**Kick-off: six-axis arc welding robot on its own stand**

We supply builders of welding cells, who put our robots into their own machines. They want a six-axis arc welding robot arm delivered complete with stand, wire feeder, wire reel and torch, ready to anchor and plug in. Plan for 1,500 a year. It's a middle-priced product.

What the cells need:

- 6 kg at the tool flange, torch included, with its centre of mass up to 100 mm beyond the flange.
- 1,437 mm reach, from the base's turning axis to the wrist centre, and 150° of turn each way.
- At least 200°/s on the three main axes and 380°/s on wrist roll and bend.
- Repeatability of ±0.1 mm at the wire's end.
- Welding at 315 A, 60 % duty, with 1.2 mm wire on S200 spools (ISO 544) and argon mix. None of that current may stray through the arm's bearings.
- Work inside crowded fixtures. Hoses and cables that catch on clamps are the customers' main complaint. A torch that hits something must stop the robot.
- A new torch neck must go on without reteaching the program.

What it fits into:

- The cell's cabinet supplies 200 V three-phase drives, 3,450 W in all.
- Spatter, dust and splashes: IP54.
- Floor space of 1.0 by 1.3 m, on concrete up to 10 mm out of level. At most 400 kg, for the cells' forklifts.
- Work tables stand 700 to 900 mm high, and the shoulder axis should lie in that band.

We're a robot builder with a machining and sheet-metal shop, and we buy our castings. The tooling budget covers patterns and a few simple moulds, but no hard tools for large, complex parts. Final assembly is a small team on one shift, so anything that must be adjusted by feel needs a simple method.

---

**What the loads come to**

The 6 kg tool weighs 59 N. With its centre 100 mm beyond a flange that stands 104 mm from the wrist centre, it loads the bend axis with 59 × 0.204 = 12 N·m. At full stretch it hangs about 1.48 m from the shoulder axis, which makes 87 N·m. I allow 10 kg on the elbow for feeder and cables: another 55 N·m at 0.56 m.

Accuracy is harder than strength. A planetary gearbox with 3 arcminutes of play at the base would let the tool move 1.25 mm at 1,437 mm. So the main axes get cycloidal reducers and the wrist gets strain-wave units.

**Where the torch cable runs**

A cable slung over the forearm is cheap and easy to change, but it is what catches on clamps. I take it through the arm instead: through a 50 mm guide tube in the roll axis, out of the forearm by a 30 mm bush, between two prongs, and through the wrist and hollow flange. The smallest bore that it is drawn through, in the torch holder, is 26 mm.

This decides the wrist. Motors behind the elbow, driving through concentric shafts, would fill the bore that the cable needs. The bend and twist motors therefore lie crosswise in the forearm, and belts run out along the prongs. The twist drive enters from the side and turns into the flange through bevel gears of 21 and 33 teeth.

**Links and reach**

The reach is 160 mm of shoulder offset, 560 mm of upper arm, and the forearm's diagonal: √(130² + 705²) = 717 mm. The sum is 1,437 mm.

The upper arm hangs on one side of the shoulder, and the elbow brings the forearm back to the middle. A forked arm would need a second bearing and two aligned sides. The reducers' built-in bearings carry the overhang, and the forearm can fold past the upper arm. Both reducer seats face the same way at the same level, so one clamping machines them.

Base and shoulder are grey iron, as one stands still and the other only turns about the base axis. Upper arm, elbow and forearm are A356 aluminium. Iron would weigh 2.7 times as much, and the shoulder drive would have to lift it.

**What each axis has to give**

Rated torque is motor torque × ratio × efficiency, or the reducer's rating if that is lower.

- *Base:* 3.18 N·m × 119.3 × 0.85 gives about 320 N·m, with 960 N·m at peak. Gravity doesn't load it. I estimate 55 kg·m² at full stretch, still to be tested, which reaches 225°/s in 0.23 s at best.
- *Shoulder:* 412 N·m rated, 1,029 N·m peak. Tool and elbow load take 142 N·m. I estimate the arm's own weight at 300 N·m, so about 440 N·m stands against 412. That rating is for the reducer's life in motion; at rest the load is well within the peak, and long dwells there are a matter of the motor's heat.
- *Elbow:* 217 N·m rated. The tool takes 59 × 0.92 = 54 N·m, and the forearm an estimated 60.
- *Roll:* 29 N·m rated, against the same 12 N·m of tool with the wrist bent, plus the wrist's own weight.
- *Bend:* 15 N·m rated. The wrist's own weight, estimated at 1.5 N·m, makes the need 13.5 N·m.
- *Twist:* 10 N·m rated, against 5.9 N·m for 6 kg held 100 mm off the axis.

At 425°/s the bend motor turns at 425 / 6 × 80 = 5,670 rpm, so the servos must be good for 6,000. All six have brakes.

**Taking the play out of the twist axis**

The bevel gears are cut with 0.1 mm of backlash, to leave room for hardening scatter. The wire's end lies 70 mm off the twist axis and the gear's pitch radius is 33 mm, so that play would grow to 0.21 mm. A picked shim behind each gear closes it to 0.03 mm at the tightest tooth, or 0.06 mm at the wire. Picking from a measured set suits a small team better than scraping or feel.

The flange runs in two angular contact bearings. A spacer ground 0.02 mm short preloads them, so nobody has to set a nut.

At the bend axis three 4 mm dowels on a 23 mm circle take the peak of 29 N·m: 29 / (3 × 0.0115) = 840 N each. The six M4 screws then only clamp.

**Current, gas and moving cables**

315 A at 60 % duty is 244 A r.m.s. A 70 mm² lead climbs outside the upper arm in clamps. Across the base axis the current runs in seven loose 10 mm² ropes, which twist far more easily than one lead. Ropes and motor harness lie in loops in the base and rise through the hollow reducer.

The torch cable ends in a swivel, so the torch can turn without winding it up. The feeder and the torch's core are live. A phenolic flange that no screw bridges insulates the torch from the arm, and 5 mm of acetal with insulating bushes does the same for the feeder.

**The stand**

Deck, pedestal and base put the shoulder axis at 470 + 330 = 800 mm. The column is 180 mm square tube with an 8 mm wall. Under the shoulder's peak torque it tilts the tool by about 0.08 mm at full reach. The 16 mm deck's own bending adds to that and isn't worked out yet. A 100 mm tube with a 5 mm wall would be plenty in strength, but would give about 0.76 mm.

The whole machine's weight resists tipping with at most 3.36 kN × 0.419 m = 1,410 N·m, only 1.4 times the shoulder's peak, so it is anchored at all four corners. Levelling screws stand beside the anchors, clear of the deck.

**Making 1,500 a year**

The five large castings are sand cast: patterns are affordable, and cores form the motor rooms and cable ways. They carry draft and about 3 mm of machining stock. The two forearm covers are gravity die cast. Belt cover, motor cap and reel hood are the only mouldings. Plates are laser cut, and the pedestal's head is faced after welding. The wrist housing is milled from a block. Motors, reducers, bearings, seals, feeder and shock sensor are bought.

**Assembly and service**

The base reducer goes into the upturned shoulder, and the base over it. Upper arm, elbow and forearm follow. The wrist is built and shimmed on the bench. The three belts are tightened by pulling their motor plates back in slots; the right pull must still be worked out, so that a spring balance can set it. Plugs under the belt cover let the forearm come off without cutting wires. The encoder battery is changed from outside. Twist must be zeroed after bend, because its drive passes through the bend axis.

**Check against the brief**

- Reach: met, 1,437 mm. Turn: 150° each way, where the controller stops it; to be tested whether the cables in the base keep their usual radius that far.
- 6 kg: to be tested at the wrist, where the bend axis needs 13.5 of its 15 N·m before the torch cable's stiffness is counted. To be tested as well in long dwells at full stretch, where the shoulder carries an estimated 440 N·m. That is under half of its reducer's peak of 1,029, but the motor needs 440 / 120 = 3.7 of its 4.14 N·m to hold it and 440 / (120 × 0.85) = 4.3 to lift it slowly, so its heating must be measured. The reducer's life above its rated 412 must be worked out too. If either falls short, the shoulder needs a larger drive.
- Speed: the drives are geared for 225°/s on the main axes and 425°/s on roll and bend, which takes the motors above their rated 3,000 rpm; to be tested at full load.
- Repeatability: to be tested.
- 315 A at 60 %: heating to be tested, at 244 / 70 = 3.5 A/mm² in the lead and 244 / 50 = 4.9 in the torch cable. The swivel's contact band is rated at 300 A, so its maker must allow 315 at this duty, or a larger one goes in.
- Wire and gas: S200 spools met, by a 50 mm spindle and a brake for widths of 52 to 55 mm. Gas has its hose and valve; flow to be tested.
- Stray current: feeder and torch are insulated, and the live wire lies on a plastic spool; to be tested.
- Cables: to be tested in real fixtures. The torch cable runs through the arm, but shows under the forearm and at the wrist. The welding lead and the wire conduit stay outside as far as the elbow, and the motor harness shows where it enters and leaves the upper arm.
- Stop on a hit: to be tested. The sensor's break contact is wired out through the connector plate, and the cell's controls must act on it.
- Neck change: a pilot with 0.04 mm of play, a shoulder and a dowel locate it; to be tested.
- 200 V, 3,450 W: met if that counts the motors' rated shaft outputs, which add up to just that. If it means power drawn, their losses come on top and the cabinet must supply more; the buyer has to say which. For moments the motors draw three times their rated current, which the cabinet's drives must allow.
- IP54: not met yet, and to be tested after one change. The torch cable's brush seal is the weakest point. Bristles don't stop water, and the wrist motors' plugs behind them are unsealed, so it needs a wiping lip before release.
- Floor space: met, 840 × 1,154 mm over the anchor pads. Levelling: met, 13 mm of screw travel.
- Mass: 343 kg estimated, to be weighed.
- Shoulder height: met, 800 mm.
- Cost: not costed.

Three trade-offs remain. At the bend axis the torch cable is a wearing part. At −130° and 110° it would flex as if on a radius of about 30 mm, where 40 is usual. The controller therefore stops the axis at −95° and 80°, which costs some torch positions. There the same length of cable lies on 30 × 130 / 95 and 30 × 110 / 80, both about 41 mm; to be tested. The base could turn 170° each way, but its harness flexes tightly at −170°, so the controller stops it at the 150° that the cells need.

At the far ends of shoulder and elbow, conduit and welding lead miss their usual radius. A worn cable could burn or put 200 V on the arm, so before release the controller's limits for these two axes must be narrowed as well. The angles have to be found on the first robot, by turning each axis until one of the two cables is down to its usual radius. The model doesn't have them yet: its shoulder still runs from −90° to 155° and its elbow from −85° to 180°.

And bending the wrist turns the twist motor too. The twist alone could do 764°/s, but with the bend at full speed in the adding direction that would ask 8,125 rpm of its motor. The bend has its 380°/s to keep, so the controller holds the twist to 490°/s: 490 / 6 × 30 × 33 / 21 + 425 / 6 × 30 = 5,975 rpm, within the motor's 6,000.

design.py (build123d, millimetres) builds the pieces and their assembly, and ends with product, the parts list, where each made piece names the folder of its shop programs. Its other words: bodies: what moves as one, the first standing still; joins: how the copies of a body hold; joints: a tree, each at 0 in the pose drawn; holds_by: the pair that keeps a setting, or hand, or load; couples: gears, screws, belts and cables; cables: drawn only; order: each copy with the way it comes from, and how far; show: about six seconds of the product at work; stands: false if it is held, hung or bolted down; mounted: what a wall, door or bench holds; carries: the load of its use; yearly: how many are made in a year; spec: the ratings, loads, sizes and flows of such a product; drives: what moves each axis; tools: tool points with their payload; unit: two parts of one bought reducer or screw; harnesses: wires and cables with their ends, holds and runs, cut to length. Part 1 of 5:

FILE: design.py
"""Six-axis through-arm arc welding robot, 6 kg payload, 1437 mm reach, on its pedestal and platform.

Base and shoulder are drawn with X forward and Z up. From the upper arm outward, X runs along
the link, Y lies across it in the arm's plane, and Z points to the robot's right-hand side.
"""
import math
from bisect import bisect
from dataclasses import dataclass
from functools import cache
from itertools import accumulate

from build123d import *


X, Y, Z = Vector(1, 0, 0), Vector(0, 1, 0), Vector(0, 0, 1)

# ---------------------------------------------------------------- axes
J2_OFFSET, J2_HEIGHT = 160, 330
ARM_LENGTH, J4_OFFSET, FOREARM_LENGTH, FLANGE_FACE = 560, 130, 705, 104
POSE = {"J1": 71, "J2": 24.5, "J3": 5.5, "J4": 6, "J5": -72, "J6": 0}
RANGE = {"J1": (-150, 150), "J2": (-90, 155), "J3": (-85, 180), "J4": (-190, 190), "J5": (-95, 80), "J6": (-205, 205)}

# ---------------------------------------------------------------- stand
DECK, DECK_TOP, PLATE = (840, 1060), 130, 16
LEG, LEG_WALL, CORNER_LEG, MIDDLE_LEG = 100, 5, (362, 472), 400
FLOOR_PAD, FLOOR_PAD_T = (130, 190), 8
ANCHOR_PAD_T, ANCHOR_AT, JACK_AT = 12, (-25, 85), (25, 85)  # from a corner leg, clear of the deck
COLUMN, COLUMN_WALL, COLUMN_LENGTH = 180, 8, 308
PEDESTAL_FOOT, PEDESTAL_BOLT = (360, 460), (156, 195)
BASE_LEVEL = DECK_TOP + COLUMN_LENGTH + 2 * PLATE

# ---------------------------------------------------------------- base and shoulder
STOCK = 3  # machining stock on castings
PRESS = 0.01  # interference of a tight ring of a thin-section bearing
FOOT, FOOT_T, FOOT_SEAT, FOOT_BOLT, FOOT_DOWEL, FOOT_RIBS = 286, 26, 19, 115, 75, (-50, 50)
BASE_TOP, BOX_TOP, BOX_BACK, PANEL_LEVEL, J1_PAD_RADIUS = 126, 112, -300, 55, 166
BASE_ROWS = [(z, -r, r, -r, r, n, 0) for z, r, n in [(12, 139, 4.4), (30, 138.5, 3.1), (48, 138, 2.3), (68, 137.5, 2), (BASE_TOP + STOCK, 136, 2)]]
BOX_OUTLINE = [(-100, 78), (-150, 78), (-185, 118), (BOX_BACK - 5.5, 118)]
BOX_DRAFT, RATING_PLATE_AT = 1.2, (-244, 72)
BOX_ROOM = [(-142, 60), (-158, 60), (-195, 100), (BOX_BACK - 20, 100)]
BASE_POST = Vector(-190, 0, 10)
J1_SEAT, TURNTABLE, TURNTABLE_TOP = 72, 128, 175
# A hood on the shoulder stands over the J1 cable way, and a split seal in its top grips the harness and the welding ropes
SEAL_SEAT, HOOD_SEAT, HOOD_COLLAR, HOOD_BORE, HOOD_TOP, CABLE_SEAL_T = 165, 64, 2, 57, 250, 18
SEAL_HOLES = {"harness": (Vector(12, 7), 17.5), "ropes": (Vector(-10, -7), 21.5)}
J1_MODULE, J1_PINION_TEETH, J1_WHEEL_TEETH, SPUR_BACKLASH, J1_MOTOR_ANGLE = 1.5, 24, 88, 0.08, 150
J1_CENTRES = J1_MODULE * (J1_PINION_TEETH + J1_WHEEL_TEETH) / 2
SHOULDER_BARREL = 94
SHOULDER_ROWS = [(118, -136, 136, -136, 136, (2, 2), 0), (134, -137, 138, -136, 136, (2.1, 2), 0), (160, -146, 152, -134, 135, (2.6, 2.1), 0),
                 (182, -144, 172, -126, 128, (2.6, 2.3), 0), (208, -118, 198, -110, 104, (2.6, 2.7), 0), (238, -80, 221, -96, 70, (2.6, 3.6), 0),
                 (285, 20, 244, -94, 24, (3, 6), 0), (322, 64, 253, -94, 13, (4, 8), 0),
                 (J2_HEIGHT + SHOULDER_BARREL, J2_OFFSET - SHOULDER_BARREL, J2_OFFSET + SHOULDER_BARREL, -94, 12, (4, 8), 0)]
SIDE_PADS = 140  # the faces for the cable bracket and the reel holder
J2_SEAT, J2_MOTOR_FACE = 78, 48

# ---------------------------------------------------------------- upper arm
ARM_INNER, ARM_PARTING, ARM_OUTER, ARM_WALL = 102, 150, 178, 8
ARM_BOSS = (82, 69)
ARM_ROWS = [(x, y0, y1, ARM_INNER, ARM_OUTER, (3.2, 7), ARM_PARTING) for x, y0, y1 in [
    (-ARM_BOSS[0], -ARM_BOSS[0], ARM_BOSS[0]), (28, -77, 85), (60, -57, 88), (115, -19, 89), (200, 1, 88), (295, 3, 88),
    (370, -3, 86), (435, -17, 80), (485, -39, 73), (530, -63, 70), (ARM_LENGTH + ARM_BOSS[1], -ARM_BOSS[1], ARM_BOSS[1])]]
ARM_WINDOWS = [((102, 36), (116, 39)), ((450, 30), (470, 25))]  # where the harness enters and leaves
ARM_WINDOW_R = 23
ARM_SCOOPS = [((62, 28), 14, (62, 22), (98, 41)), ((505, 18), -12, (50, 20), (84, 36))]  # centre, slant, half axes of floor and mouth
ARM_CLAMPS, ARM_CLAMP_FACE = [(164, 40), (404, 36)], 180
ARM_POSTS = [(112, 54), (456, 45)]
ARM_EARTH = (108, 27)
J2_PAD, J3_PAD = (98, -36), (83, 53)
J1_PAD_SEAT, J2_PAD_SEAT, J3_PAD_SEAT = 121, 109, 94
BUMPER_D, BUMPER_H, BUMPER_THREAD, BUMPER_STUD, BUMPER_BOSS = 26, 22, 20, 36, 20
ZERO_KEY, J2_ZERO, J3_ZERO = 6, 14, 12  # width of the zeroing notches, and how far those of J2 and J3 lie beside the axis

# ---------------------------------------------------------------- elbow
J3_SEAT, J3_MOTOR_FACE, ELBOW_HUB, ELBOW_CAP_FACE = 80, 55, 84, -50
J3_BARREL, J4_BARREL, J4_RING = 68, 61, 65
ELBOW_BACK, ELBOW_FRONT, BULKHEAD, FEEDER_PAD = 10, 150, (80, 90), -68
J4_CENTRES, J4_RING_PILOT = 84, 90
J4_POD = [(26, -104, 24), (-26, -104, 24)]  # the bulge over the J4 motor
ELBOW_WEB = [(20, -10, 42), (116, 84, 28), (108, 116, 26), (44, 108, 26)]
CABLE_BOX, CABLE_BOX_X, CABLE_BOX_FACE, ARM_SOCKET_X = (98, 56), 84, 88, 106  # the gland clears the upper arm even with the J3 stop pad crushed
BELT_COVER_DEPTH, CAP_DEPTH, PLASTIC = 57.5, 32, 3
FEEDER_SHELF, FEEDER_FOOT, FEEDER_X = 83, 88, (-168, -60)
BUSH_D, BUSH_SHANK = 8, 8.5  # the feeder's insulating bushes reach through the bracket and 4.5 into the insulator

# ---------------------------------------------------------------- forearm and wrist
NECK_FACE, NECK_BORE, FORK_GAP, FORK_ROOT = 152, 52, 44, 545
COVER_JOINT, COVER_WALL, DRIVE_SEAT, TIP_RADIUS = 64, 4, 52, 40
FOREARM_ROWS = [(NECK_FACE - 8, -61, 61, -61, 61, 2, 0), (172, -59, 59, -59, 59, 2, 0), (203, -50, 50, -50, 50, 2, 0), (238, -37, 37, -37, 37, 2, 0),
                (272, -36, 37, -37, 37, 2, 0), (300, -38, 43, -46, 46, 2.4, 0), (328, -41, 60, -70, 70, 3.6, 0), (362, -35, 73, -82, 82, 6, 0),
                (418, -3, 81, -83, 83, 8, 0), (470, 5, 80, -83, 83, 8, 0), (545, 1, 70, -83, 83, 8, 0), (622, -13, 52, -83, 83, 8, 0),
                (675, -32, 43, -83, 83, 8, 0), (FOREARM_LENGTH + TIP_RADIUS, -TIP_RADIUS, TIP_RADIUS, -83, 83, 8, 0)]
J5_MOTOR_AT, J6_MOTOR_AT = (432, 49), (500, 44)
ZERO_PIN = Vector(165, -60, 0)
CABLE_WALL, CABLE_WALL_T = Vector(371, -10, 0), 4  # where the torch cable leaves the closed motor room
COVER_SCREWS = [(362, -14), (378, 60), (572, 55), (652, 10.5)]
WRIST_EAR, WRIST_HALF, WRIST_CORNER, WRIST_SLOT, WRIST_FLOOR, WRIST_FACE, NOSE_END = 36, 42, 50, 19, (10, 14), 40, 97
BEVEL_MODULE, BEVEL_TEETH, BEVEL_FACE, BEVEL_BACKLASH = 2, (21, 33), 8, 0.1  # backlash as cut, with room for the scatter of hardening
SHIM = 0.5  # behind each bevel gear, picked from 0.4 to 0.6 in steps of 0.02 to close the backlash to 0.03 at the tightest tooth
BELT_PITCH, GROOVE_D, GROOVE_DEPTH = 3, 2, 1.2  # HTD 3M
WRIST_PULLEY_LEVEL, J4_PULLEY_LEVEL = 68, 5.5

# ---------------------------------------------------------------- welding gear
TORCH_STACK = {"adapter": FLANGE_FACE, "sensor": 117, "holder": 154, "cone": 188, "neck": 200}
NECK_D, NECK_WALL, NECK_STRAIGHTS, NECK_RADIUS, NECK_BEND, NECK_TURN = 16, 1, (207, 24), 50, 35, 252
NECK_SLEEVE, NECK_CONDUCTOR = (13.5, 0.75, 19, 2), (12, 2.5, 32, 24)  # diameter, wall, and how far each stands out behind the jacket and before the cover
# Only the conductor is bent. The straight jacket slides over its sleeve with 0.5 of play and is swaged down on it; a soft cover goes on round the bend
JACKET_LENGTH, JACKET_BORE, SWAGE_FROM = 204, NECK_D - 2 * NECK_WALL, 54
NECK_COVER = (15.5, 1, -JACKET_LENGTH)
REEL_AT, REEL_D, REEL_WIDTH, REEL_HUB = (36, 362), 200, 55, 50  # spool S200 of ISO 544, 52 to 55 wide
# The reel's brake: a wave spring presses a keyed washer and its felt on the spool, with 26 N on the widest and 17 N on the narrowest
SPOOL_SEAT, SPINDLE_FLAT, BRAKE_FELT, FELT_SQUEEZE, BRAKE_WASHER_T = 4, 23, (51, 72, 2), 0.2, 1.5
BRAKE_SPRING, SPRING_FREE, SPRING_FITTED, SPRING_TURNS, SPRING_WAVES = (52, 62, 0.4), 14, 5.2, 3, 3
BRAKE_LEVEL = SPOOL_SEAT + REEL_WIDTH + BRAKE_FELT[2] - FELT_SQUEEZE
SPINDLE_END, HOOD_RIM, HOOD_WALL = BRAKE_LEVEL + BRAKE_WASHER_T + SPRING_FITTED, 1.5, 2.5
SHELF_TOP, CONDUIT_CLAMP_AT, LEAD_CLAMP_AT = 176, (5, -174), (72, -204)
CONDUIT_D, LEAD_D = 26, 14
CLAMP_SPAN, CLAMP_HEIGHT = {CONDUIT_D: 40, LEAD_D: 26}, {CONDUIT_D: 38, LEAD_D: 33}  # DIN 3015-1, groups 4 and 2
COUPLER_AT, COUPLER_LENGTH, COUPLER_LEVEL, COUPLER_SCREWS = (-24, -215), 52, CLAMP_HEIGHT[LEAD_D] / 2, (-12, 12)  # it joins the J1 ropes to the welding lead; its foot is screwed on from below
GROMMETS = {"Nose grommet": (36, 44, 2.5), "Cable grommet": (12.5, 18, 2.5), "Forearm grommet": (30, 34, CABLE_WALL_T)}  # bore, hole and wall


# ================================================================ features
PITCH = {3: 0.5, 4: 0.7, 5: 0.8, 6: 1, 8: 1.25, 10: 1.5, 12: 1.75, 16: 2, 20: 2.5}
CLEAR = {3: 3.4, 4: 4.5, 5: 5.5, 6: 6.6, 8: 9, 10: 11, 16: 18}
HEAD = {3: 5.5, 4: 7, 5: 8.5, 6: 10, 8: 13, 10: 16, 16: 24}
WASHERS = {4: (4.3, 9, 0.8), 6: (6.4, 12, 1.6), 16: (17, 30, 3)}
CUT = Mode.SUBTRACT


def facing(point, way):
    """The plane through a point that looks along way."""
    way = Vector(way)
    across = Y if abs(way.X) > 0.99 else X if abs(way.X) < 0.01 else Z.cross(way)
    return Plane(Vector(point), x_dir=across, z_dir=way)


def polar(radius, angle, z=0):
    return Vector(radius * math.cos(math.radians(angle)), radius * math.sin(math.radians(angle)), z)


def ring(count, circle, centre=(0, 0, 0), way=Z, start=0):
    """Points evenly spaced on a pitch circle."""
    return [facing(centre, way).from_local_coords(polar(circle / 2, start + 360 * k / count)) for k in range(count)]


def corners(x, y, z=0):
    return [Vector(i * x, j * y, z) for i, j in ((1, 1), (-1, 1), (-1, -1), (1, -1))]


def chamfered(profile):
    """An outline of (r, z), in which a third number breaks that corner."""
    out = []
    for before, corner, after in zip(profile[-1:] + profile, profile, profile[1:] + profile[:1]):
        if len(corner) == 2:
            out.append(corner)
            continue
        for other in (before, after):
            share = corner[2] / math.dist(corner[:2], other[:2])
            out.append(tuple(c + (o - c) * share for c, o in zip(corner[:2], other)))
    return out


def outline(points, radius=0):
    """A flat face through corner points, with its corners rounded."""
    area = sum(a[0] * b[1] - a[1] * b[0] for a, b in zip(points, points[1:] + points[:1]))
    face = Face(Wire.make_polygon([(x, y, 0) for x, y in (points if area > 0 else points[::-1])]))
    return face.fillet_2d(radius, face.vertices()) if radius else face


def both_sides(half):
    return half + [(x, -y) for x, y in half[::-1]]


def panel(x0, x1, y0, y1, radius=0):
    return outline([(x0, y0), (x1, y0), (x1, y1), (x0, y1)], radius)


def hull(circles, inset=0):
    """The face inside a band drawn round circles (x, y, r), which are listed anticlockwise."""
    discs = [(Vector(x, y), r - inset) for x, y, r in circles]
    pairs = list(zip(discs, discs[1:] + discs[:1]))
    turns = [math.degrees(math.atan2((b - a).Y, (b - a).X) - math.acos((r - s) / (b - a).length)) for (a, r), (b, s) in pairs]
    edges = []
    for ((a, r), (b, s)), turn, onward in zip(pairs, turns, turns[1:] + turns[:1]):
        edges.append(Edge.make_line(a + polar(r, turn), b + polar(s, turn)))
        edges.append(Edge.make_three_point_arc(*(b + polar(s, turn + (onward - turn) % 360 * k / 2) for k in range(3))))
    return Face(Wire(edges))


def disc(x, y, radius):
    return Face(Wire.make_circle(radius, Plane((x, y, 0))))


def spun(profile, plane=Plane.XY):
    """A solid of revolution about the plane's normal, from an outline of (r, z)."""
    face = Face(Wire.make_polygon([(r, 0, z) for r, z in chamfered(profile)]))
    return Solid.revolve(face, 360, Axis.Z).transform_shape(plane.reverse_transform)


def turn(profile, mode=Mode.ADD):
    """Revolves an outline of (r, z) about Z in the part being built."""
    revolve(Plane.XZ * outline(chamfered(profile)), Axis.Z, mode=mode)


def drafted(face, plane, up, down=0, taper=2, edge=0):
    """A boss drawn from a parting plane, up and down, with draft and rounded ends."""
    with BuildPart() as boss:
        for reach, way in ((up, plane.z_dir), (down, -plane.z_dir)):
            if reach:
                start = plane * face
                start = start if start.normal_at().dot(way) > 0 else -start
                extrude(start, reach, taper=taper)
                if edge and reach > edge:
                    fillet(boss.faces().sort_by(Axis(plane.origin, way))[-1].edges(), edge)
    return boss.part.solid()


@dataclass
class Holes:
    """Drilled holes that open toward way. With thread, d is the thread's size and thread its length. sink: the diameter of a 90 degree countersink."""
    name: str
    points: list
    way: Vector
    d: float
    depth: float
    thread: float = 0
    through: bool = False
    ream: bool = False
    flat: bool = False
    above: float = 0
    fine: float = 0
    sink: float = 0

    @property
    def pitch(self):
        return self.fine or PITCH[self.d]

    @property
    def drill(self):
        return round(self.d - self.pitch + 0.001, 1) if self.thread else self.d - 0.2 * self.ream

    def solids(self):
        r, core = self.d / 2, self.drill / 2
        full = self.thread or self.depth
        point = 0 if self.through or self.flat else core * math.tan(math.radians(20))
        steps = [(core, -full), (core, -self.depth)] if full < self.depth else []
        mouth = [(self.sink / 2, 0), (r, r - self.sink / 2)] if self.sink else [(r, self.above)]
        profile = [(0, self.above), *mouth, (r, -full), *steps, (0, -self.depth - point)]
        return [spun(profile, facing(p, self.way)) for p in self.points]


def tapped(name, points, way, size, length, **more):
    depth = length if more.get("through") else length + 3 * (more.get("fine") or PITCH[size])
    return Holes(name, points, way, size, depth, thread=length, **more)


def clearance(name, points, way, size, depth):
    return Holes(name, points, way, CLEAR[size], depth, through=True)


def spot_faces(name, points, way, d, height):
    return Holes(name, points, way, d, 0, flat=True, above=height)


@dataclass
class Seat:
    """A round milled face or bore: its floor, diameter and height. A pilot has a lead-in at its mouth."""
    name: str
    floor: tuple
    way: Vector
    d: float
    height: float
    lead: float = 0
    fit: bool = False

    def solids(self):
        r, h = self.d / 2, self.height
        mouth = [(r, h - self.lead), (r + self.lead, h)] if self.lead else [(r, h)]
        return [spun([(0, 0), (r, 0), *mouth, (0, h)], facing(self.floor, self.way))]


@dataclass
class Flat:
    """A milled face, window or notch: the middle of its floor, its size and height."""
    name: str
    floor: tuple
    way: Vector
    size: tuple
    height: float
    corner: float = 11

    def solids(self):
        w, h = (s / 2 for s in self.size)
        return [Solid.extrude(facing(self.floor, self.way) * panel(-w, w, -h, h, self.corner), self.way * self.height)]


@dataclass
class Chamfer:
    """What a 90 degree cutter takes off an edge, as its tip runs from start to end."""
    name: str
    start: Vector
    end: Vector
    way: Vector
    d: float

    def solids(self):
        r, run = self.d / 2, self.end - self.start
        side = self.way.cross(run).normalized()
        vee = Face(Wire.make_polygon([self.start, *(self.start + (self.way + side * k) * r for k in (1, -1))]))
        return [Solid.extrude(vee, run).fuse(*(spun([(0, 0), (r, r), (0, r)], facing(p, self.way)) for p in (self.start, self.end)))]


@dataclass
class Groove:
    """A turned groove about Z, sunk from the diameter top to d."""
    name: str
    top: float
    d: float
    start: float
    width: float

    def solids(self):
        return [spun(band(self.d, self.top + 1, self.start, self.start + self.width))]


def zero_notch(floor, out, way, height=10, width=ZERO_KEY):
    """One of the two notches that a gauge key enters when their axis stands at zero. It runs outward from floor"""
    size = (width, 20)[::1 if abs(facing(floor, way).x_dir.dot(out)) < 0.5 else -1]
    return Flat("zero notch", Vector(floor) + out * 10, way, size, height, corner=2.9)


def machine(features):
    """Cuts seats, flats and holes from the part being built."""
    for feature in features:
        add(feature.solids(), mode=CUT, clean=False)


@dataclass
class Fold:
    """A right-angle bend downward; the flange lies to the right of the line from start to end."""
    start: tuple
    end: tuple
    t: float
    k = 0.38

    @property
    def allowance(self):
        return math.pi / 2 * self.t * (1 + self.k)


def fold_up(blank, t, folds):
    """Adds a sheet-metal blank, folded with an inside radius of one thickness, to the part being built."""
    web, flanges = Solid.extrude(blank, Z * t), []
    for fold in folds:
        a, b = Vector(fold.start), Vector(fold.end)
        along = (b - a).normalized()
        out = along.cross(Z)
        root = a - out * fold.allowance / 2
        hinge = Axis(root - Z * t, along)
        flange = web.split(Plane(root + out * fold.allowance, z_dir=out), Keep.TOP)
        web = web.split(Plane(root, z_dir=out), Keep.BOTTOM)
        edge = Face(Wire.make_polygon([root, root + b - a, root + b - a + Z * t, root + Z * t]))
        flanges += [Solid.revolve(edge, 90, hinge), flange.translate(-out * fold.allowance).rotate(hinge, 90)]
    add([web, *flanges])


# ================================================================ sculpted bodies
def cross_section(x, y0, y1, z0, z1, n, mid, slope, side):
    """The outline across X at x: y0 to y1 wide at height mid, z0 to z1 high. n: 2 an ellipse, 3 full, 6 nearly square; (above, below) if they differ. Both halves lean in from mid by slope, the draft."""
    y, half, edges = (y0 + y1) / 2, (y1 - y0) / 2, []
    for high, power in zip((z1 - mid, z0 - mid), n if isinstance(n, tuple) else (n, n)):
        if abs(high) < 1e-6:
            edges.append(Edge.make_line((x, y1, mid), (x, y0, mid)))
            continue
        lean = min(slope * abs(high), 0.6 * half)
        turns = [k * math.pi / 400 for k in range(401)]
        rise = [abs(math.sin(t)) ** (2 / power) if 0 < k < 400 else 0 for k, t in enumerate(turns)]
        fine = [Vector(x, y + (half - lean * r) * math.copysign(abs(math.cos(t)) ** (2 / power), math.cos(t)), mid + high * r) for t, r in zip(turns, rise)]
        run = [0, *accumulate((b - a).length for a, b in zip(fine, fine[1:]))]
        spots = [(bisect(run, s := run[-1] * k / 12) - 1, s) for k in range(1, 12)]
        points = [fine[0], *(fine[i] + (fine[i + 1] - fine[i]) * ((s - run[i]) / (run[i + 1] - run[i])) for i, s in spots), fine[-1]]
        ways = [Vector(0, -lean, way * high).normalized() * (run[-1] / 12) for way in (1, -1)]
        edges.append(Edge.make_spline(points, ways, parameters=list(range(13)), scale=False))
    return Wire([edges[side < 0], Edge.make_line((x, y0, mid), (x, y1, mid))] if side else edges)


def rounded(s, depth, how):
    """Rows that close the end s over depth: a "dome", a barrel about "y" or "z" (which narrows at its tip, for draft), or "flat" with an edge of that radius."""
    x, y0, y1, z0, z1, n, mid = s
    y, out = (y0 + y1) / 2, []
    for f in (0.12, 0.2, 0.3, 0.4, 0.5, 0.6, 0.7, 0.8, 0.87, 0.93, 0.97, 0.99, 1):
        fy, fz = {"dome": (f, f), "y": (1, f), "z": (f, 1 - (1 - f) ** 4 * 1.3), "flat": (1, 1)}[how]
        edge = abs(depth) * (1 - f) * (how == "flat")
        out.append((x + depth * (1 - math.sqrt(1 - f * f)), y + (y0 - y) * fy + edge, y + (y1 - y) * fy - edge, mid + (z0 - mid) * fz + edge, mid + (z1 - mid) * fz - edge, n, mid))
    return out


def even(rows):
    """Rows at even steps, on curves that pass through the given ones and never overshoot them: a loft through uneven sections bulges."""
    flat = [(*r[:5], *(r[5] if isinstance(r[5], tuple) else (r[5], r[5])), r[6]) for r in rows]
    steps = [math.hypot(b[0] - a[0], max(abs(v - u) for u, v in zip(a[1:5], b[1:5]))) for a, b in zip(flat, flat[1:])]
    rates = [[(v - u) / h for u, v in zip(a, b)] for a, b, h in zip(flat, flat[1:], steps)]
    slopes = [rates[0], *([2 * p * q / (p + q) if p * q > 0 else 0 for p, q in zip(a, b)] for a, b in zip(rates, rates[1:])), rates[-1]]
    out, count = [], min(max(round(sum(steps) / 15), 20), 40)
    for i in range(count):
        s, k = i * sum(steps) / (count - 1), 0
        while k < len(steps) - 1 and s > steps[k]:
            s, k = s - steps[k], k + 1
        t, h = s / steps[k], steps[k]
        r = [(1 + 2 * t) * (1 - t) ** 2 * a + t * (1 - t) ** 2 * h * p + t * t * (3 - 2 * t) * b + t * t * (t - 1) * h * q for a, b, p, q in zip(flat[k], flat[k + 1], slopes[k], slopes[k + 1])]
        out.append((*r[:5], (r[5], r[6]), r[7]))
    return out


def laid(rows, wall, start, end, past):
    rows = [(*r[:5], r[5] if len(r) > 5 else 2.5, r[6] if len(r) > 6 else (r[3] + r[4]) / 2) for r in rows]
    if wall:
        slope = lambda k, i: (rows[min(k + 1, len(rows) - 1)][i] - rows[max(k - 1, 0)][i]) / (rows[min(k + 1, len(rows) - 1)][0] - rows[max(k - 1, 0)][0])
        rows = [(r[0], *(r[i] + wall * math.hypot(1, slope(k, i)) * (1 if i % 2 else -1) for i in range(1, 5)), *r[5:]) for k, r in enumerate(rows)]
    for way, how in ((1, start), (-1, end)):
        first, rest = (rows[0], rows[1:]) if way > 0 else (rows[-1], rows[-2::-1])
        first = (first[0] + way * (wall if how else -past * bool(wall)), *first[1:])
        rows = ((rounded(first, way * max(how[0] - wall, 1), how[1]) if how else [first]) + rest)[::way]
    return even(rows)


def body(rows, wall=0.0, start=None, end=None, side=0, past=1.0, draft=1.5, at=Plane.XY):
    """A smooth solid along X through rows (x, y0, y1, z0, z1, n, mid); n and mid may be left off; mid = z0 (a flat bottom) is for solid bodies with square or dome ends only.
    start, end: (depth, "dome", "y", "z" or "flat") closes that end inside the first or last x, round or with an edge radius, and the next row lies further in than depth; None cuts it square and leaves it open.
    With wall: the room inside, which runs past an open end. side: 1 or -1 gives only what lies above or below mid; a room then reaches 1 past it, so that a half shell is the one less the other. at: where X, Y and Z lie."""
    rows = [(*r[:6], r[6] - side * bool(wall)) for r in laid(rows, wall, start, end, past)]
    near = [(rows[max(k - 1, 0)], rows[min(k + 1, len(rows) - 1)]) for k in range(len(rows))]
    steep = [min(math.hypot(1, max(abs(b[1] - a[1]), abs(b[2] - a[2])) / (b[0] - a[0])), 4) for a, b in near]
    return Solid.make_loft([at * cross_section(*r, math.tan(math.radians(draft)) * s, side) for r, s in zip(rows, steep)])


# ================================================================ catalogue sizes of the drives
@dataclass(frozen=True)
class Servo:
    """An AC servo motor: flange face on z = 0, shaft toward +z, sockets on its +x side."""
    title: str
    square: float
    length: float
    flange: float
    pilot: float
    circle: float
    screw: int
    shaft: tuple
    grams: int
    plugs: tuple
    socket_levels: tuple

    @property
    def stator_end(self):
        return -round(0.62 * self.length)

    @property
    def brake_end(self):
        return -round(0.82 * self.length)

    @property
    def socket(self):
        return (22, 22, 22) if self.square >= 100 else (8, 12, 12)

    @property
    def sockets(self):
        """Middles of the power and encoder sockets."""
        return [Vector((self.square + self.socket[0]) / 2, 0, z) for z in self.socket_levels]


SERVO_1000 = Servo("AC servo motor 200 V 1000 W 3.18 N m, oil seal, 24 V brake, absolute encoder", 100, 142, 10, 95, 115, 8, (19, 35), 4700, ("M17", "M12 8"), (-76, -102))
SERVO_1300 = Servo("AC servo motor 200 V 1300 W 4.14 N m, oil seal, 24 V brake, absolute encoder", 100, 158, 10, 95, 115, 8, (19, 35), 5500, ("M17", "M12 8"), (-86, -113))
SERVO_750 = Servo("AC servo motor 200 V 750 W 2.39 N m, oil seal, 24 V brake, absolute encoder", 80, 129, 8, 70, 90, 5, (19, 35), 2900, ("Mini-Fit 2x3", "Micro-Fit 2x4"), (-48, -70))
SERVO_200 = Servo("AC servo motor 200 V 200 W 0.64 N m, 24 V brake, absolute encoder", 60, 97, 7, 50, 70, 4, (11, 25), 1100, ("Micro-Fit 2x3", "JST PH 7"), (-28, -46))
SERVO_100 = Servo("AC servo motor 200 V 100 W 0.32 N m, 24 V brake, absolute encoder", 40, 101, 6, 30, 46, 4, (8, 25), 650, ("Micro-Fit 2x3", "JST GH 7"), (-56, -72))


@dataclass(frozen=True)
class Cycloid:
    """A solid cycloidal reducer: the carrier's face on z = 0, the case's flange further up."""
    title: str
    outside: float
    pilot: float
    carrier: float
    flange: tuple
    length: float
    case_bolts: tuple  # count, circle, size
    carrier_bolts: tuple
    grams: tuple  # case, carrier, input gear
    dowels: tuple = ()  # the places on the carrier's circle that take a dowel

    def carrier_points(self, level=0, dowels=False):
        return [p for k, p in enumerate(ring(*self.carrier_bolts[:2], (0, 0, level), Z, 22.5)) if (k in self.dowels) == dowels]


J2_REDUCER = Cycloid("cycloidal reducer size 42N, 120:1, 412 N m, with input gear", 159, 136, 118, (22, 42), 66, (16, 148, 6), (8, 74, 10), (4100, 2200, 250))
J3_REDUCER = Cycloid("cycloidal reducer size 25N, 107:1, 245 N m, with input gear", 133, 113, 94, (20, 40), 64, (16, 123, 5), (12, 54, 8), (2500, 1300, 230), (0, 6))
J3_WEB, J3_RING_T = 10, 3
J1_CASE, J1_PILOT, J1_CARRIER, J1_HEIGHT = 222, 182, 150, 66  # hollow cycloidal reducer, size 50C
J1_CASE_BOLTS, J1_CARRIER_BOLTS = (12, 206), (8, 118)
J4_FIXED, J4_OUTPUT, J4_INPUT, J4_FIXED_BOLTS, J4_OUTPUT_BOLTS = 92, 113, (55, 62), (8, 78), (8, 103)
FLAT_UNIT, FLAT_PILOT, FLAT_OUTPUT, FLAT_FACE, FLAT_BACK = 62, 49, 30, 40, 66  # strain-wave units of J5 and J6
FLAT_CASE_BOLTS, FLAT_OUTPUT_BOLTS = (6, 55.5), (6, 17)
FLAT_DOWELS, FLAT_DOWEL_D, FLAT_DOWEL_DEPTH = ring(3, 23, start=30), 4, 5  # they carry the output's torque beside the screws
J5_WEB, J5_RING_T = 10, 2


# ================================================================ base
BASE_PARTING = Plane.XY.offset(-STOCK)
FOOT_DOWELS = [Vector(FOOT_BOLT, FOOT_DOWEL), Vector(-FOOT_BOLT, -FOOT_DOWEL)]
PANEL_SCREWS = [Vector(BOX_BACK, y, PANEL_LEVEL + z) for y in (-107, 107) for z in (-39, 0, 39)]
BASE_EARTH = Vector(BOX_ROOM[0][0], 40, 70)
BASE_CUTS = [
    Flat("underside", (-80, 0, 0), -Z, (490, 330), 8),
    Flat("datum notch", (FOOT / 2 + 8, 0, 8), -Z, (30, 30), 8),
    spot_faces("carrier screw seats", ring(*J1_CARRIER_BOLTS, (0, 0, 59)), -Z, 18, 12),
    clearance("carrier screws", ring(*J1_CARRIER_BOLTS, (0, 0, 59)), -Z, 10, 21),
    Holes("dowel holes", FOOT_DOWELS, -Z, 12, 15, ream=True),
    tapped("tie post", [(BASE_POST.X, 0, 0)], -Z, 6, BASE_POST.Z, through=True),
    Seat("rim", (0, 0, BASE_TOP), Z, 290, 6),
    Seat("reducer boss", (0, 0, J1_SEAT + 4), Z, 190, 6),
    Seat("carrier pilot", (0, 0, J1_SEAT), Z, J1_CARRIER, 4, lead=0.5),
    Seat("sleeve collar", (0, 0, J1_SEAT - 3), Z, 68, 3, lead=0.5),
    Seat("cable way", (0, 0, 57), Z, 58, 13),
    spot_faces("foot bolt seats", corners(FOOT_BOLT, FOOT_BOLT, FOOT_SEAT), Z, 32, 33),
    clearance("foot bolts", corners(FOOT_BOLT, FOOT_BOLT, FOOT_SEAT), Z, 16, FOOT_SEAT),
    Seat("stop pad seat", (-J1_PAD_RADIUS, 0, J1_PAD_SEAT), Z, 2 * BUMPER_BOSS + 4, 4),
    tapped("stop pad", [(-J1_PAD_RADIUS, 0, J1_PAD_SEAT)], Z, BUMPER_THREAD, BUMPER_STUD + 1, through=True),
    zero_notch((0, 130, BASE_TOP - 6), Y, Z),
    Holes("drain", [(0, -138, 72.5)], -Y, 8, 26, through=True, above=2),  # from the floor of the reducer room to the outside
    spot_faces("earth screw seat", [BASE_EARTH], -X, 14, 3),
    tapped("earth screw", [BASE_EARTH], -X, 5, 9),
    Flat("connector face", (BOX_BACK, 0, PANEL_LEVEL), -X, (270, 150), 8),
    tapped("connector plate screws", PANEL_SCREWS, -X, 5, 10),
]


@cache
def base_skin():
    with BuildPart() as base:
        add(drafted(panel(-FOOT / 2, FOOT / 2, -FOOT / 2, FOOT / 2, 28), BASE_PARTING, FOOT_T + STOCK, edge=2.5))
        add(body(BASE_ROWS, draft=0, at=Plane((0, 0, 0), x_dir=Z, z_dir=X)))
        add(drafted(outline(both_sides(BOX_OUTLINE), 10), BASE_PARTING, BOX_TOP + STOCK, taper=BOX_DRAFT, edge=5))
        add(drafted(disc(-J1_PAD_RADIUS, 0, BUMPER_BOSS), Plane.XY.offset(BOX_TOP - 2), J1_PAD_SEAT + 4 - BOX_TOP, taper=3))
        add(drafted(panel(120, FOOT / 2 - 1.5, -16, 16, 5), Plane.XY.offset(FOOT_T - 6), 22, edge=3))  # datum boss
        add([drafted(panel(x - 5, x + 5, *sorted((side * 115, side * (FOOT / 2 - 2))), 4), Plane.XY.offset(FOOT_T - 6), 30, edge=2.5) for x in FOOT_RIBS for side in (1, -1)])
        turn([(0, 79), (85, 79), (87, 68, 3), (119, 68, 4), (122, 135), (0, 135)], CUT)  # reducer room
    return base.part


@cache
def base_core():
    """The cable room under the reducer and the tunnel to the connector box"""
    with BuildPart() as core:
        add(drafted(outline(both_sides(BOX_ROOM), 8), Plane.XY.offset(PANEL_LEVEL), 45, 45, taper=1.5, edge=4))
        add(drafted(panel(-150, -60, -52, 52, 8), Plane.XY.offset(30), 18, 18, edge=4))
        turn([(0, -25), (104, -25), (106, -STOCK), (103, 50, 5), (45, 50), (33, 55), (25, 65), (24, 95), (0, 95)])
        add(drafted(disc(-J1_PAD_RADIUS, 0, BUMPER_BOSS), Plane.XY.offset(J1_PAD_SEAT), 0, BUMPER_STUD, taper=3), mode=CUT)  # boss for the stop pad
    return core.part


def make_base():
    with BuildPart() as base:
        add(base_skin())
        add(base_core(), mode=CUT)
        machine(BASE_CUTS)
    return base.part


# ================================================================ shoulder
SHOULDER_PARTING = Plane.XZ  # its normal points to the upper arm's side
J1_MOTOR_AT = polar(J1_CENTRES, J1_MOTOR_ANGLE, TURNTABLE_TOP)
J1_MOTOR_SCREWS = ring(4, SERVO_1000.circle, J1_MOTOR_AT, Z, J1_MOTOR_ANGLE + 45)
BRACKET_SCREWS = [Vector(x, -SIDE_PADS, 157) for x in (-30, 25)]
REEL_SCREWS = [Vector(x, SIDE_PADS, z) for x in (58, 88) for z in (160, 196)]
TURNTABLE_POST = Vector(-88, -74, TURNTABLE_TOP)
FIXTURE_HOLES = [polar(118, angle, TURNTABLE) for angle in (90, 205, 235)]
J2_STOP_ROOM, *J2_LUGS = [polar(math.hypot(*J2_PAD), angle) + Vector(J2_OFFSET, J2_HEIGHT) for angle in (-85, -101, 175)]


def on_j2(level):
    return Vector(J2_OFFSET, -level, J2_HEIGHT)


def grease_port(name, point, way, depth):
    """A spot face and an M10 x 1 plug thread, drilled on into a grease room."""
    return [spot_faces(name + " seat", [point], way, 18, 12), Holes(name, [point], way, 10, depth, thread=10, fine=1)]


def motor_seat(name, face, way, motor, depth):
    """A motor's pilot bore, with a recess that squeezes its O-ring by a fifth"""
    return [Seat(name + " seal recess", Vector(face) - way * 0.8, way, motor.pilot + 2.6, 0.8), Seat(name + " pilot", Vector(face) - way * depth, way, motor.pilot, depth, fit=True)]


SHOULDER_PORTS = [((18, -50, TURNTABLE_TOP), Z, 24), ((-12, 130, 146), Y, 66), ((J2_OFFSET, -56, J2_HEIGHT + 88), Z, 44)]
FIXTURE_PLUGS = [((p.X, p.Y, TURNTABLE_TOP), Z, 14) for p in FIXTURE_HOLES]
SHOULDER_CUTS = [
    Seat("underside", (0, 0, TURNTABLE), -Z, 300, 14),
    Seat("J1 case pilot", (0, 0, TURNTABLE + 11), -Z, J1_PILOT, 11, lead=1),
    Seat("seal seat", (0, 0, SEAL_SEAT + HOOD_COLLAR), -Z, 68, 14),
    Seat("hood seat", (0, 0, 182), -Z, HOOD_SEAT, 182 - SEAL_SEAT - HOOD_COLLAR, fit=True),
    tapped("J1 case screws", ring(*J1_CASE_BOLTS, (0, 0, TURNTABLE), Z, 15), -Z, 8, 13),
    clearance("fixture holes", FIXTURE_HOLES, -Z, 6, 53),
    zero_notch((0, 130, TURNTABLE + 6), Y, -Z),
    Seat("J2 face", on_j2(92), -Y, 170, 10),
    Seat("J2 stop face", (J2_STOP_ROOM.X, -85, J2_STOP_ROOM.Y), -Y, 38, 17),
    zero_notch(on_j2(84) + Vector(79, 0, J2_ZERO), X, -Y),
    Seat("J2 case room", on_j2(J2_SEAT + 4), -Y, J2_REDUCER.pilot + 3, 11),
    Seat("J2 carrier pilot", on_j2(J2_SEAT), -Y, J2_REDUCER.carrier, 4, lead=0.5),
    Seat("input gear way", on_j2(55), -Y, 36, 24),
    clearance("J2 carrier screws", ring(*J2_REDUCER.carrier_bolts[:2], on_j2(J2_SEAT), -Y, 22.5), -Y, 10, 22),
    Flat("bracket pad", (-2, -SIDE_PADS, 158), -Y, (110, 50), 6),
    tapped("bracket screws", BRACKET_SCREWS, -Y, 6, 12),
    Seat("J2 motor face", on_j2(J2_MOTOR_FACE), Y, 136, 6),
    *motor_seat("J2 motor", on_j2(J2_MOTOR_FACE), Y, SERVO_1300, 14),
    tapped("J2 motor screws", ring(4, SERVO_1300.circle, on_j2(J2_MOTOR_FACE), Y, 45), Y, 8, 13),
    Flat("reel pad", (73, SIDE_PADS, 178), Y, (80, 90), 6),
    tapped("reel holder screws", REEL_SCREWS, Y, 8, 16),
    Seat("J1 motor face", J1_MOTOR_AT, Z, 138, 10),
    *motor_seat("J1 motor", J1_MOTOR_AT, Z, SERVO_1000, 4),
    Seat("pinion way", J1_MOTOR_AT - Z * 37, Z, 44, 34),
    tapped("J1 motor screws", J1_MOTOR_SCREWS, Z, 8, 12),
    spot_faces("tie post seat", [TURNTABLE_POST], Z, 20, 8),
    tapped("tie post", [TURNTABLE_POST], Z, 6, 11),
    *(cut for port in SHOULDER_PORTS for cut in grease_port("grease port", *port)),
    *(cut for port in FIXTURE_PLUGS for cut in grease_port("blanking plug", *port)),  # they shut the well off from the J1 bearing
]


@cache
def shoulder_skin():
    low, high = J2_LUGS
    with BuildPart() as shoulder:
        add(body(SHOULDER_ROWS, end=(SHOULDER_BARREL, "z"), at=Plane((0, 0, 0), x_dir=Z, z_dir=Y)))
        add(drafted(hull([(low.X, low.Y, 12), (low.X - 30, low.Y + 2, 16)]), SHOULDER_PARTING.offset(50), 50, edge=3))  # J2 stop lugs, buttressed from behind
        add(drafted(hull([(high.X, high.Y, 12), (high.X + 2, high.Y - 42, 13), (high.X + 16, high.Y - 2, 15)]), SHOULDER_PARTING, 100, 6, taper=1.2, edge=3))
        add(drafted(panel(125, J1_PAD_RADIUS + 9, 130, 192, 6), SHOULDER_PARTING, 10, 10, edge=3))  # J1 stop lug
        add(drafted(panel(-42, 38, 146, 169, 8), SHOULDER_PARTING.offset(110), SIDE_PADS + 2 - 110))
        add(drafted(panel(44, 102, 146, 210, 10), SHOULDER_PARTING.offset(-70), 0, SIDE_PADS + 2 - 70))
    return shoulder.part


@cache
def shoulder_wells():
    """The open wells in which the J1 and J2 motors stand."""
    with BuildPart() as wells:
        add(drafted(panel(-175, 41, TURNTABLE_TOP + 2, 322, 8), SHOULDER_PARTING, 70, 160, taper=1.2, edge=4))
        add(drafted(panel(-170, -42, TURNTABLE_TOP + 2.5, 300, 8), SHOULDER_PARTING, 150, taper=1.2))
        add(spun([(0, -59), (42, -59), (44, -45), (70, -45), (72, 0), (69, 110), (0, 110)], facing(on_j2(0), Y)))
    return wells.part


@cache
def shoulder_rooms():
    """The gear room underneath, and the pocket under the barrel"""
    gears = spun([(0, 96), (84, 100), (87, 136), (72, 136), (71, 156, 2), (24, 156), (24, 185), (0, 185)])
    pocket = drafted(hull([(30, 208, 24), (105, 206, 22), (150, 230, 14), (30, 226, 18)]), SHOULDER_PARTING, 58, 34, edge=6)
    return gears, pocket + drafted(hull([(30, 194, 14), (108, 180, 15)]), SHOULDER_PARTING, 66, 78, edge=6)


def j2_recess():
    return spun([(0, J2_SEAT + STOCK), (54, J2_SEAT + STOCK), (56, 100), (0, 100)], facing(on_j2(0), -Y))


def make_shoulder():
    with BuildPart() as shoulder:
        add(shoulder_skin())
        for room in (shoulder_wells(), *shoulder_rooms(), j2_recess()):
            add(room, mode=CUT)
        machine(SHOULDER_CUTS)
    return shoulder.part


# ================================================================ upper arm
ARM_FACE = J2_SEAT + J2_REDUCER.flange[1]
ARM_PORTS = [((-19, -42, 169), Z, 24), ((ARM_LENGTH + 6, -38, 169), Z, 24)]
ARM_POST_LEVEL, GREASE_ROOM = ARM_INNER + ARM_WALL + 9, 148


def reducer_seat(name, x, unit):
    """Face, pilot and bolt ring for a reducer's case"""
    count, circle, size = unit.case_bolts
    return [Seat(name + " face", (x, 0, ARM_FACE), -Z, unit.outside + 13, 26),
            Seat(name + " case pilot", (x, 0, ARM_FACE + 17), -Z, unit.pilot, 17, lead=1),
            tapped(name + " case screws", ring(count, circle, (x, 0, ARM_FACE)), -Z, size, 17)]


ARM_CUTS = [
    *reducer_seat("J2", 0, J2_REDUCER),
    *reducer_seat("J3", ARM_LENGTH, J3_REDUCER),
    Seat("stop pad seat", (*J2_PAD, J2_PAD_SEAT), -Z, 2 * BUMPER_BOSS, 10),
    tapped("stop pad", [(*J2_PAD, J2_PAD_SEAT)], -Z, BUMPER_THREAD, BUMPER_STUD + 4),
    zero_notch((J2_ZERO, -74, ARM_FACE + 8), -Y, -Z),
    zero_notch((ARM_LENGTH + J3_ZERO, -61, ARM_FACE + 8), -Y, -Z),
    *(Seat("clamp pad", (x, y, ARM_CLAMP_FACE), Z, 64, 5) for x, y in ARM_CLAMPS),
    tapped("clamp screws", [(x, y + side, ARM_CLAMP_FACE) for x, y in ARM_CLAMPS for side in (-CLAMP_SPAN[LEAD_D] / 2, CLAMP_SPAN[LEAD_D] / 2)], Z, 6, 14, through=True),
    spot_faces("tie post seats", [(*p, ARM_POST_LEVEL) for p in ARM_POSTS], Z, 12, 4),
    tapped("tie posts", [(*p, ARM_POST_LEVEL) for p in ARM_POSTS], Z, 6, 10),
    spot_faces("earth screw seat", [(*ARM_EARTH, ARM_POST_LEVEL)], Z, 18, 4),
    tapped("earth screw", [(*ARM_EARTH, ARM_POST_LEVEL)], Z, 5, 9),
    *(cut for port in ARM_PORTS for cut in grease_port("grease port", *port)),
]


@cache
def arm_skin():
    with BuildPart() as arm:
        add(body(ARM_ROWS, start=(ARM_BOSS[0], "z"), end=(ARM_BOSS[1], "z")))
        for centre, slant, floor, mouth in ARM_SCOOPS:
            for level, size in ((157, floor), (ARM_OUTER + 6, mouth)):
                with BuildSketch(Plane.XY.offset(level)):
                    with Locations(centre):
                        Ellipse(*size, rotation=slant)
            loft(mode=CUT)
        for x, y in ARM_CLAMPS:
            add(drafted(panel(x - 17, x + 17, y - 23, y + 23, 6), Plane.XY.offset(160), ARM_CLAMP_FACE + 2 - 160, taper=3))
        add(drafted(hull([(*J2_PAD, BUMPER_BOSS), (J2_PAD[0] - 10, J2_PAD[1] + 18, BUMPER_BOSS + 1)]), Plane.XY.offset(ARM_PARTING), 15, ARM_PARTING + 2 - J2_PAD_SEAT, edge=3))
        for x, unit in ((0, J2_REDUCER), (ARM_LENGTH, J3_REDUCER)):  # grease rooms
            r = unit.pilot / 2 - STOCK
            add(spun([(0, 95), (r, 95), (r - 1.5, 134), (r - 8, 134), (r - 9, GREASE_ROOM, 3), (0, GREASE_ROOM)], Plane((x, 0, 0))), mode=CUT)
    return arm.part


@cache
def arm_windows():
    return [drafted(hull([(*a, ARM_WINDOW_R), (*b, ARM_WINDOW_R)]), Plane.XY.offset(ARM_PARTING - 2), 55, 18, taper=1.5) for a, b in ARM_WINDOWS]


@cache
def arm_core():
    """The hollow in which the harness climbs"""
    rows = [(72, -28, *ARM_ROWS[2][2:]), *ARM_ROWS[3:8], (500, -30, *ARM_ROWS[8][2:])]
    with BuildPart() as core:
        add(body(rows, ARM_WALL, start=(16, "flat"), end=(16, "flat")))
        add(arm_windows())
        add([drafted(disc(*p, 10), Plane.XY.offset(ARM_INNER), ARM_POST_LEVEL + 1 - ARM_INNER, taper=5) for p in (*ARM_POSTS, ARM_EARTH)], mode=CUT)
    return core.part


def make_upper_arm():
    with BuildPart() as arm:
        add(arm_skin())
        add(arm_core(), mode=CUT)
        machine(ARM_CUTS)
    return arm.part


# ================================================================ elbow
def on_j4(x, y=0, z=0):
    return Vector(x, J4_OFFSET + y, z)


J4_SECTION = [(0, 0, J4_BARREL), *J4_POD[::-1]]
COVER_POSTS = [(42, -42), (-42, -42), (6, 50)]
J4_PLATE_SCREWS = [on_j4(ELBOW_BACK, y, -J4_CENTRES) for y in (-40, 40)]
LID_SCREWS = [on_j4(CABLE_BOX_X) + p for p in corners(42, 21, CABLE_BOX_FACE)]
FEEDER_PAD_SCREWS = [Vector(FEEDER_PAD, y, z) for y in (14, 40) for z in (-18, 18)]
CAP_SCREWS = (4, 123)
J4_RING_SCREWS = ring(3, 101, start=-23)
ELBOW_PILLAR, WIRE_NOTCH, FEEDER_LINE = (62, 84), (23, 43), (21, 39)  # the harness is tied to the pillar
ELBOW_PORTS = [((-60, -12, 63), -X, 30)]

ELBOW_CUTS = [
    Seat("hub face", (0, 0, ELBOW_HUB), Z, 130, 14),
    Seat("J3 carrier pilot", (0, 0, J3_SEAT), Z, J3_REDUCER.carrier, 4, lead=0.5),
    Seat("input gear way", (0, 0, 60), Z, 36, 21),
    clearance("J3 carrier screws", J3_REDUCER.carrier_points(J3_SEAT), Z, 8, 18),
    Holes("J3 dowel holes", J3_REDUCER.carrier_points(J3_SEAT, dowels=True), Z, 8, 18, through=True, ream=True),
    zero_notch((54, J3_ZERO, ELBOW_HUB - 8), X, Z),
    Seat("stop pad seat", (*J3_PAD, J3_PAD_SEAT), Z, 2 * BUMPER_BOSS + 2, 6),
    tapped("stop pad", [(*J3_PAD, J3_PAD_SEAT)], Z, BUMPER_THREAD, BUMPER_STUD + 3),
    Flat("cable box rim", on_j4(CABLE_BOX_X, 0, CABLE_BOX_FACE), Z, (120, 80), 6),
    tapped("lid screws", LID_SCREWS, Z, 4, 9),
    Seat("cap face", (0, 0, ELBOW_CAP_FACE), -Z, 136, 5),
    Seat("J3 motor face", (0, 0, J3_MOTOR_FACE), -Z, 107, 5),
    *motor_seat("J3 motor", (0, 0, J3_MOTOR_FACE), -Z, SERVO_750, J3_SEAT - J3_WEB - J3_MOTOR_FACE),
    tapped("J3 motor screws", ring(4, SERVO_750.circle, (0, 0, J3_MOTOR_FACE)), -Z, 5, 10),
    tapped("cap screws", ring(*CAP_SCREWS, (0, 0, ELBOW_CAP_FACE), Z, 20), -Z, 4, 9),
    Seat("front face", on_j4(ELBOW_FRONT), X, 150, 10),
    zero_notch(on_j4(ELBOW_FRONT - 6, -61), -Y, X, width=10),  # in line with the forearm's zero pin
    Seat("J4 output room", on_j4(128), X, J4_OUTPUT + 3, 22, lead=0.5),
    Seat("J4 reducer room", on_j4(BULKHEAD[1] + 4), X, 100, 35),
    Seat("J4 reducer pilot", on_j4(BULKHEAD[1]), X, J4_FIXED, 4, lead=0.5),
    Seat("J4 input way", on_j4(BULKHEAD[0] - 4), X, J4_INPUT[1] + 4, 15),
    Flat("feeder pad", (FEEDER_PAD, 26, 0), -X, (80, 90), 7),
    Flat("back face", on_j4(ELBOW_BACK, 10, -33), -X, (143, 230), 14),
    spot_faces("J4 reducer screw seats", ring(*J4_FIXED_BOLTS, on_j4(BULKHEAD[0]), X, 22.5), -X, 8, 5),
    clearance("J4 reducer screws", ring(*J4_FIXED_BOLTS, on_j4(BULKHEAD[0]), X, 22.5), -X, 4, 10),
    Seat("bearing ring pilot", on_j4(ELBOW_BACK + 14), -X, J4_RING_PILOT, 14, lead=0.5),
    Seat("wire notch", on_j4(ELBOW_BACK + 28, *WIRE_NOTCH), -X, 18, 29),
    tapped("bearing ring screws", [on_j4(ELBOW_BACK, p.X, p.Y) for p in J4_RING_SCREWS], -X, 4, 9),
    tapped("cover posts and motor plate", [on_j4(ELBOW_BACK, *p) for p in COVER_POSTS] + J4_PLATE_SCREWS, -X, 4, 9),
    tapped("feeder bracket screws", FEEDER_PAD_SCREWS, -X, 6, 11),
    *(cut for port in ELBOW_PORTS for cut in grease_port("grease port", *port)),
]


def end_draft(x0, x1, reach=200):
    """The room between two end faces that lean in from the parting."""
    lean = reach * math.tan(math.radians(1.2))
    shape = outline([(x0, 0), (x0 + lean, -reach), (x1 - lean, -reach), (x1, 0), (x1 - lean, reach), (x0 + lean, reach)])
    return Solid.extrude(Plane.XZ.offset(-400) * shape, -Y * 800)


@cache
def elbow_skin():
    with BuildPart() as barrel:
        extrude(facing(on_j4(0), X) * hull(J4_SECTION), 130)
        add(end_draft(ELBOW_BACK - 5, 124), mode=Mode.INTERSECT)
    with BuildPart() as collar:
        add(spun([(0, 112), (J4_BARREL - 3, 112), (J4_RING, 132), (J4_RING, 160), (0, 160)], facing(on_j4(0), X)))
        add(end_draft(0, ELBOW_FRONT + 4), mode=Mode.INTERSECT)
    long, wide = (s / 2 + 1 for s in CABLE_BOX)
    with BuildPart() as elbow:
        top, bottom = ELBOW_HUB + STOCK, ELBOW_CAP_FACE - STOCK
        turn([(0, bottom), (J3_BARREL - 1.5, bottom), (J3_BARREL, 0), (J3_BARREL - 2, 68, 5), (56, top), (43, top), (42, J3_SEAT + STOCK), (0, J3_SEAT + STOCK)])
        add(drafted(hull(ELBOW_WEB), Plane.XY, 50, 46, taper=3, edge=18))
        add(barrel.part)
        add(collar.part)
        add(drafted(panel(CABLE_BOX_X - long, CABLE_BOX_X + long, J4_OFFSET - wide, J4_OFFSET + wide, 9), Plane.XY.offset(40), CABLE_BOX_FACE + 2 - 40, taper=1.2))
        add(drafted(disc(*J3_PAD, BUMPER_BOSS + 1), Plane.XY.offset(35), J3_PAD_SEAT + 2 - 35))
        add(drafted(panel(FEEDER_PAD - 3, -30, 2, 52, 6), Plane.XY, 31, 31, edge=3))
    return elbow.part


@cache
def elbow_openings():
    """The openings at the front, the back, the cable box and the J3 motor, each run on as a core print."""
    return [spun([(0, -18), (44, -16), (44, 40), (29, 40), (29, 93), (43, 93), (47, 100), (47, 131), (55, 131), (55, 180), (0, 182)], facing(on_j4(0), X)),
            Solid.extrude(facing(on_j4(-20), X) * outline([(-34, -10), (-32, -118), (32, -118), (34, -10)], 5), X * 60) & end_draft(-12, 60),
            drafted(panel(CABLE_BOX_X - 38, CABLE_BOX_X + 38, J4_OFFSET - 20, J4_OFFSET + 20, 10), Plane.XY.offset(56), 52, taper=1.5),
            spun([(0, -78), (55, -78), (57, 0), (55, 52), (32, 52), (31, 64), (0, 64)])]


@cache
def elbow_core():
    """The rooms for both motors and their wires"""
    with BuildPart() as core:
        extrude(facing(on_j4(ELBOW_BACK + 12), X) * hull(J4_SECTION, 7), BULKHEAD[0] - ELBOW_BACK - 14)
        extrude(facing(on_j4(70), X) * panel(-34, 34, -118, -51, 8), 43)
        add(drafted(hull([(20, -4, 36), (100, 56, 16), (50, 80, 22)]), Plane.XY, 41, 37, taper=3, edge=10))
        add(drafted(panel(CABLE_BOX_X - 41, BULKHEAD[0] - 4, J4_OFFSET - 18, J4_OFFSET + 18, 9), Plane.XY.offset(42), 24))
        for opening in elbow_openings():
            add(opening)
        with Locations(ELBOW_PILLAR):
            Cylinder(5, 100, mode=CUT)
    return core.part


def make_elbow():
    with BuildPart() as elbow:
        add(elbow_skin())
        add(elbow_core(), mode=CUT)
        machine(ELBOW_CUTS)
    return elbow.part


# ================================================================ forearm and its covers
BELT_ROOM = [(340, -22), (364, -22), (418, 8), (470, 14), (545, 9), (622, -6), (680, -26), (690, 33), (622, 45), (545, 63), (470, 73), (418, 74), (366, 65), (340, 46)]
HAND_HOLE, TIE_BAR = [(353, 14, 11), (372, 33, 15), (388, 37, 18)], Vector(347, 40, DRIVE_SEAT + 2)
MOTOR_PLATE_SCREWS = [Vector(32, -13), Vector(-32, 13)]


def drive_side(side, motor):
    """What one side of the forearm has for its motor, reducer and cover"""
    way, (x, y) = Z * side, motor
    return [Flat("cover joint", (530, 20, side * COVER_JOINT), way, (460, 150), 8),
            *(Flat("motor plate seat", (x + k, y - k, side * DRIVE_SEAT), way, (65, 27), 12, corner=5) for k in (-9, 9)),
            Flat("motor window", (x, y, side * (FORK_GAP - 4)), way, (47, 42), 13, corner=5),
            Flat("socket notch", (x - 24, y - 6, side * (FORK_GAP - 4)), way, (24, 27), 16, corner=5),
            Seat("reducer face", (FOREARM_LENGTH, 0, side * DRIVE_SEAT), way, FLAT_UNIT + 2, 12),
            Seat("reducer pilot", (FOREARM_LENGTH, 0, side * (FORK_GAP - 2)), way, FLAT_PILOT, DRIVE_SEAT - FORK_GAP + 2, lead=0.5),
            tapped("reducer screws", ring(*FLAT_CASE_BOLTS, (FOREARM_LENGTH, 0, side * DRIVE_SEAT)), way, 3, DRIVE_SEAT - FORK_GAP, through=True),
            tapped("motor plate screws", [Vector(x, y, side * DRIVE_SEAT) + p for p in MOTOR_PLATE_SCREWS], way, 4, 11, through=True),
            tapped("cover screws", [(*p, side * COVER_JOINT) for p in COVER_SCREWS], way, 4, 9)]


FOREARM_CUTS = [
    *drive_side(1, J5_MOTOR_AT),
    Flat("motor tail window", (*J6_MOTOR_AT, FORK_GAP - 4), Z, (44, 40), 16, corner=12),
    Holes("tie bar", [TIE_BAR], Z, 10, 2 * TIE_BAR.Z, through=True, ream=True),
    *drive_side(-1, J6_MOTOR_AT),
    Flat("motor tail window", (*J5_MOTOR_AT, 4 - FORK_GAP), -Z, (44, 40), 16, corner=12),
    Seat("neck rim", (NECK_FACE - 1, 0, 0), -X, 140, 10),
    Seat("neck pilot", (NECK_FACE + 2, 0, 0), -X, J4_OUTPUT, 3, lead=0.5),
    Seat("guide tube seat", (NECK_FACE + 14, 0, 0), -X, 58, 12, lead=0.5),
    tapped("J4 output screws", ring(*J4_OUTPUT_BOLTS, (NECK_FACE + 2, 0, 0), X, 22.5), -X, 5, 10),
    Holes("zero pin", [ZERO_PIN], -Y, 10, 12, ream=True, above=2),
    Holes("zeroing gauge holes", [(192, y, 50) for y in (-20, 20)], Z, 8, 6, flat=True, above=6),
    Holes("zero hole", [(FOREARM_LENGTH, TIP_RADIUS, FORK_GAP + 5)], Y, 5, 6, flat=True, above=2),  # a two-pin gauge lines it up with the wrist's
]


@cache
def forearm_skin():
    return body(FOREARM_ROWS, end=(TIP_RADIUS, "z"))


def slab(z0, z1):
    return Solid.make_box(900, 300, z1 - z0, Plane((0, -150, z0)))


@cache
def forearm_blank():
    with BuildPart() as forearm:
        add(forearm_skin())
        add(slab(-COVER_JOINT - 2, COVER_JOINT + 2), mode=Mode.INTERSECT)
        with BuildPart(mode=Mode.PRIVATE) as room:
            add(drafted(outline(BELT_ROOM, 8), Plane.XY.offset(COVER_JOINT + 3), 0, COVER_JOINT + 1 - DRIVE_SEAT, taper=3))
            add(drafted(disc(FOREARM_LENGTH, 0, 30), Plane.XY.offset(COVER_JOINT + 3), 0, COVER_JOINT + 1 - DRIVE_SEAT, taper=3))
            add([drafted(disc(*p, 7 if p[0] > FORK_ROOT else 10), Plane.XY.offset(DRIVE_SEAT), 20, taper=3) for p in COVER_SCREWS], mode=CUT)
        add([room.part, room.part.mirror(Plane.XY)], mode=CUT)
    return forearm.part
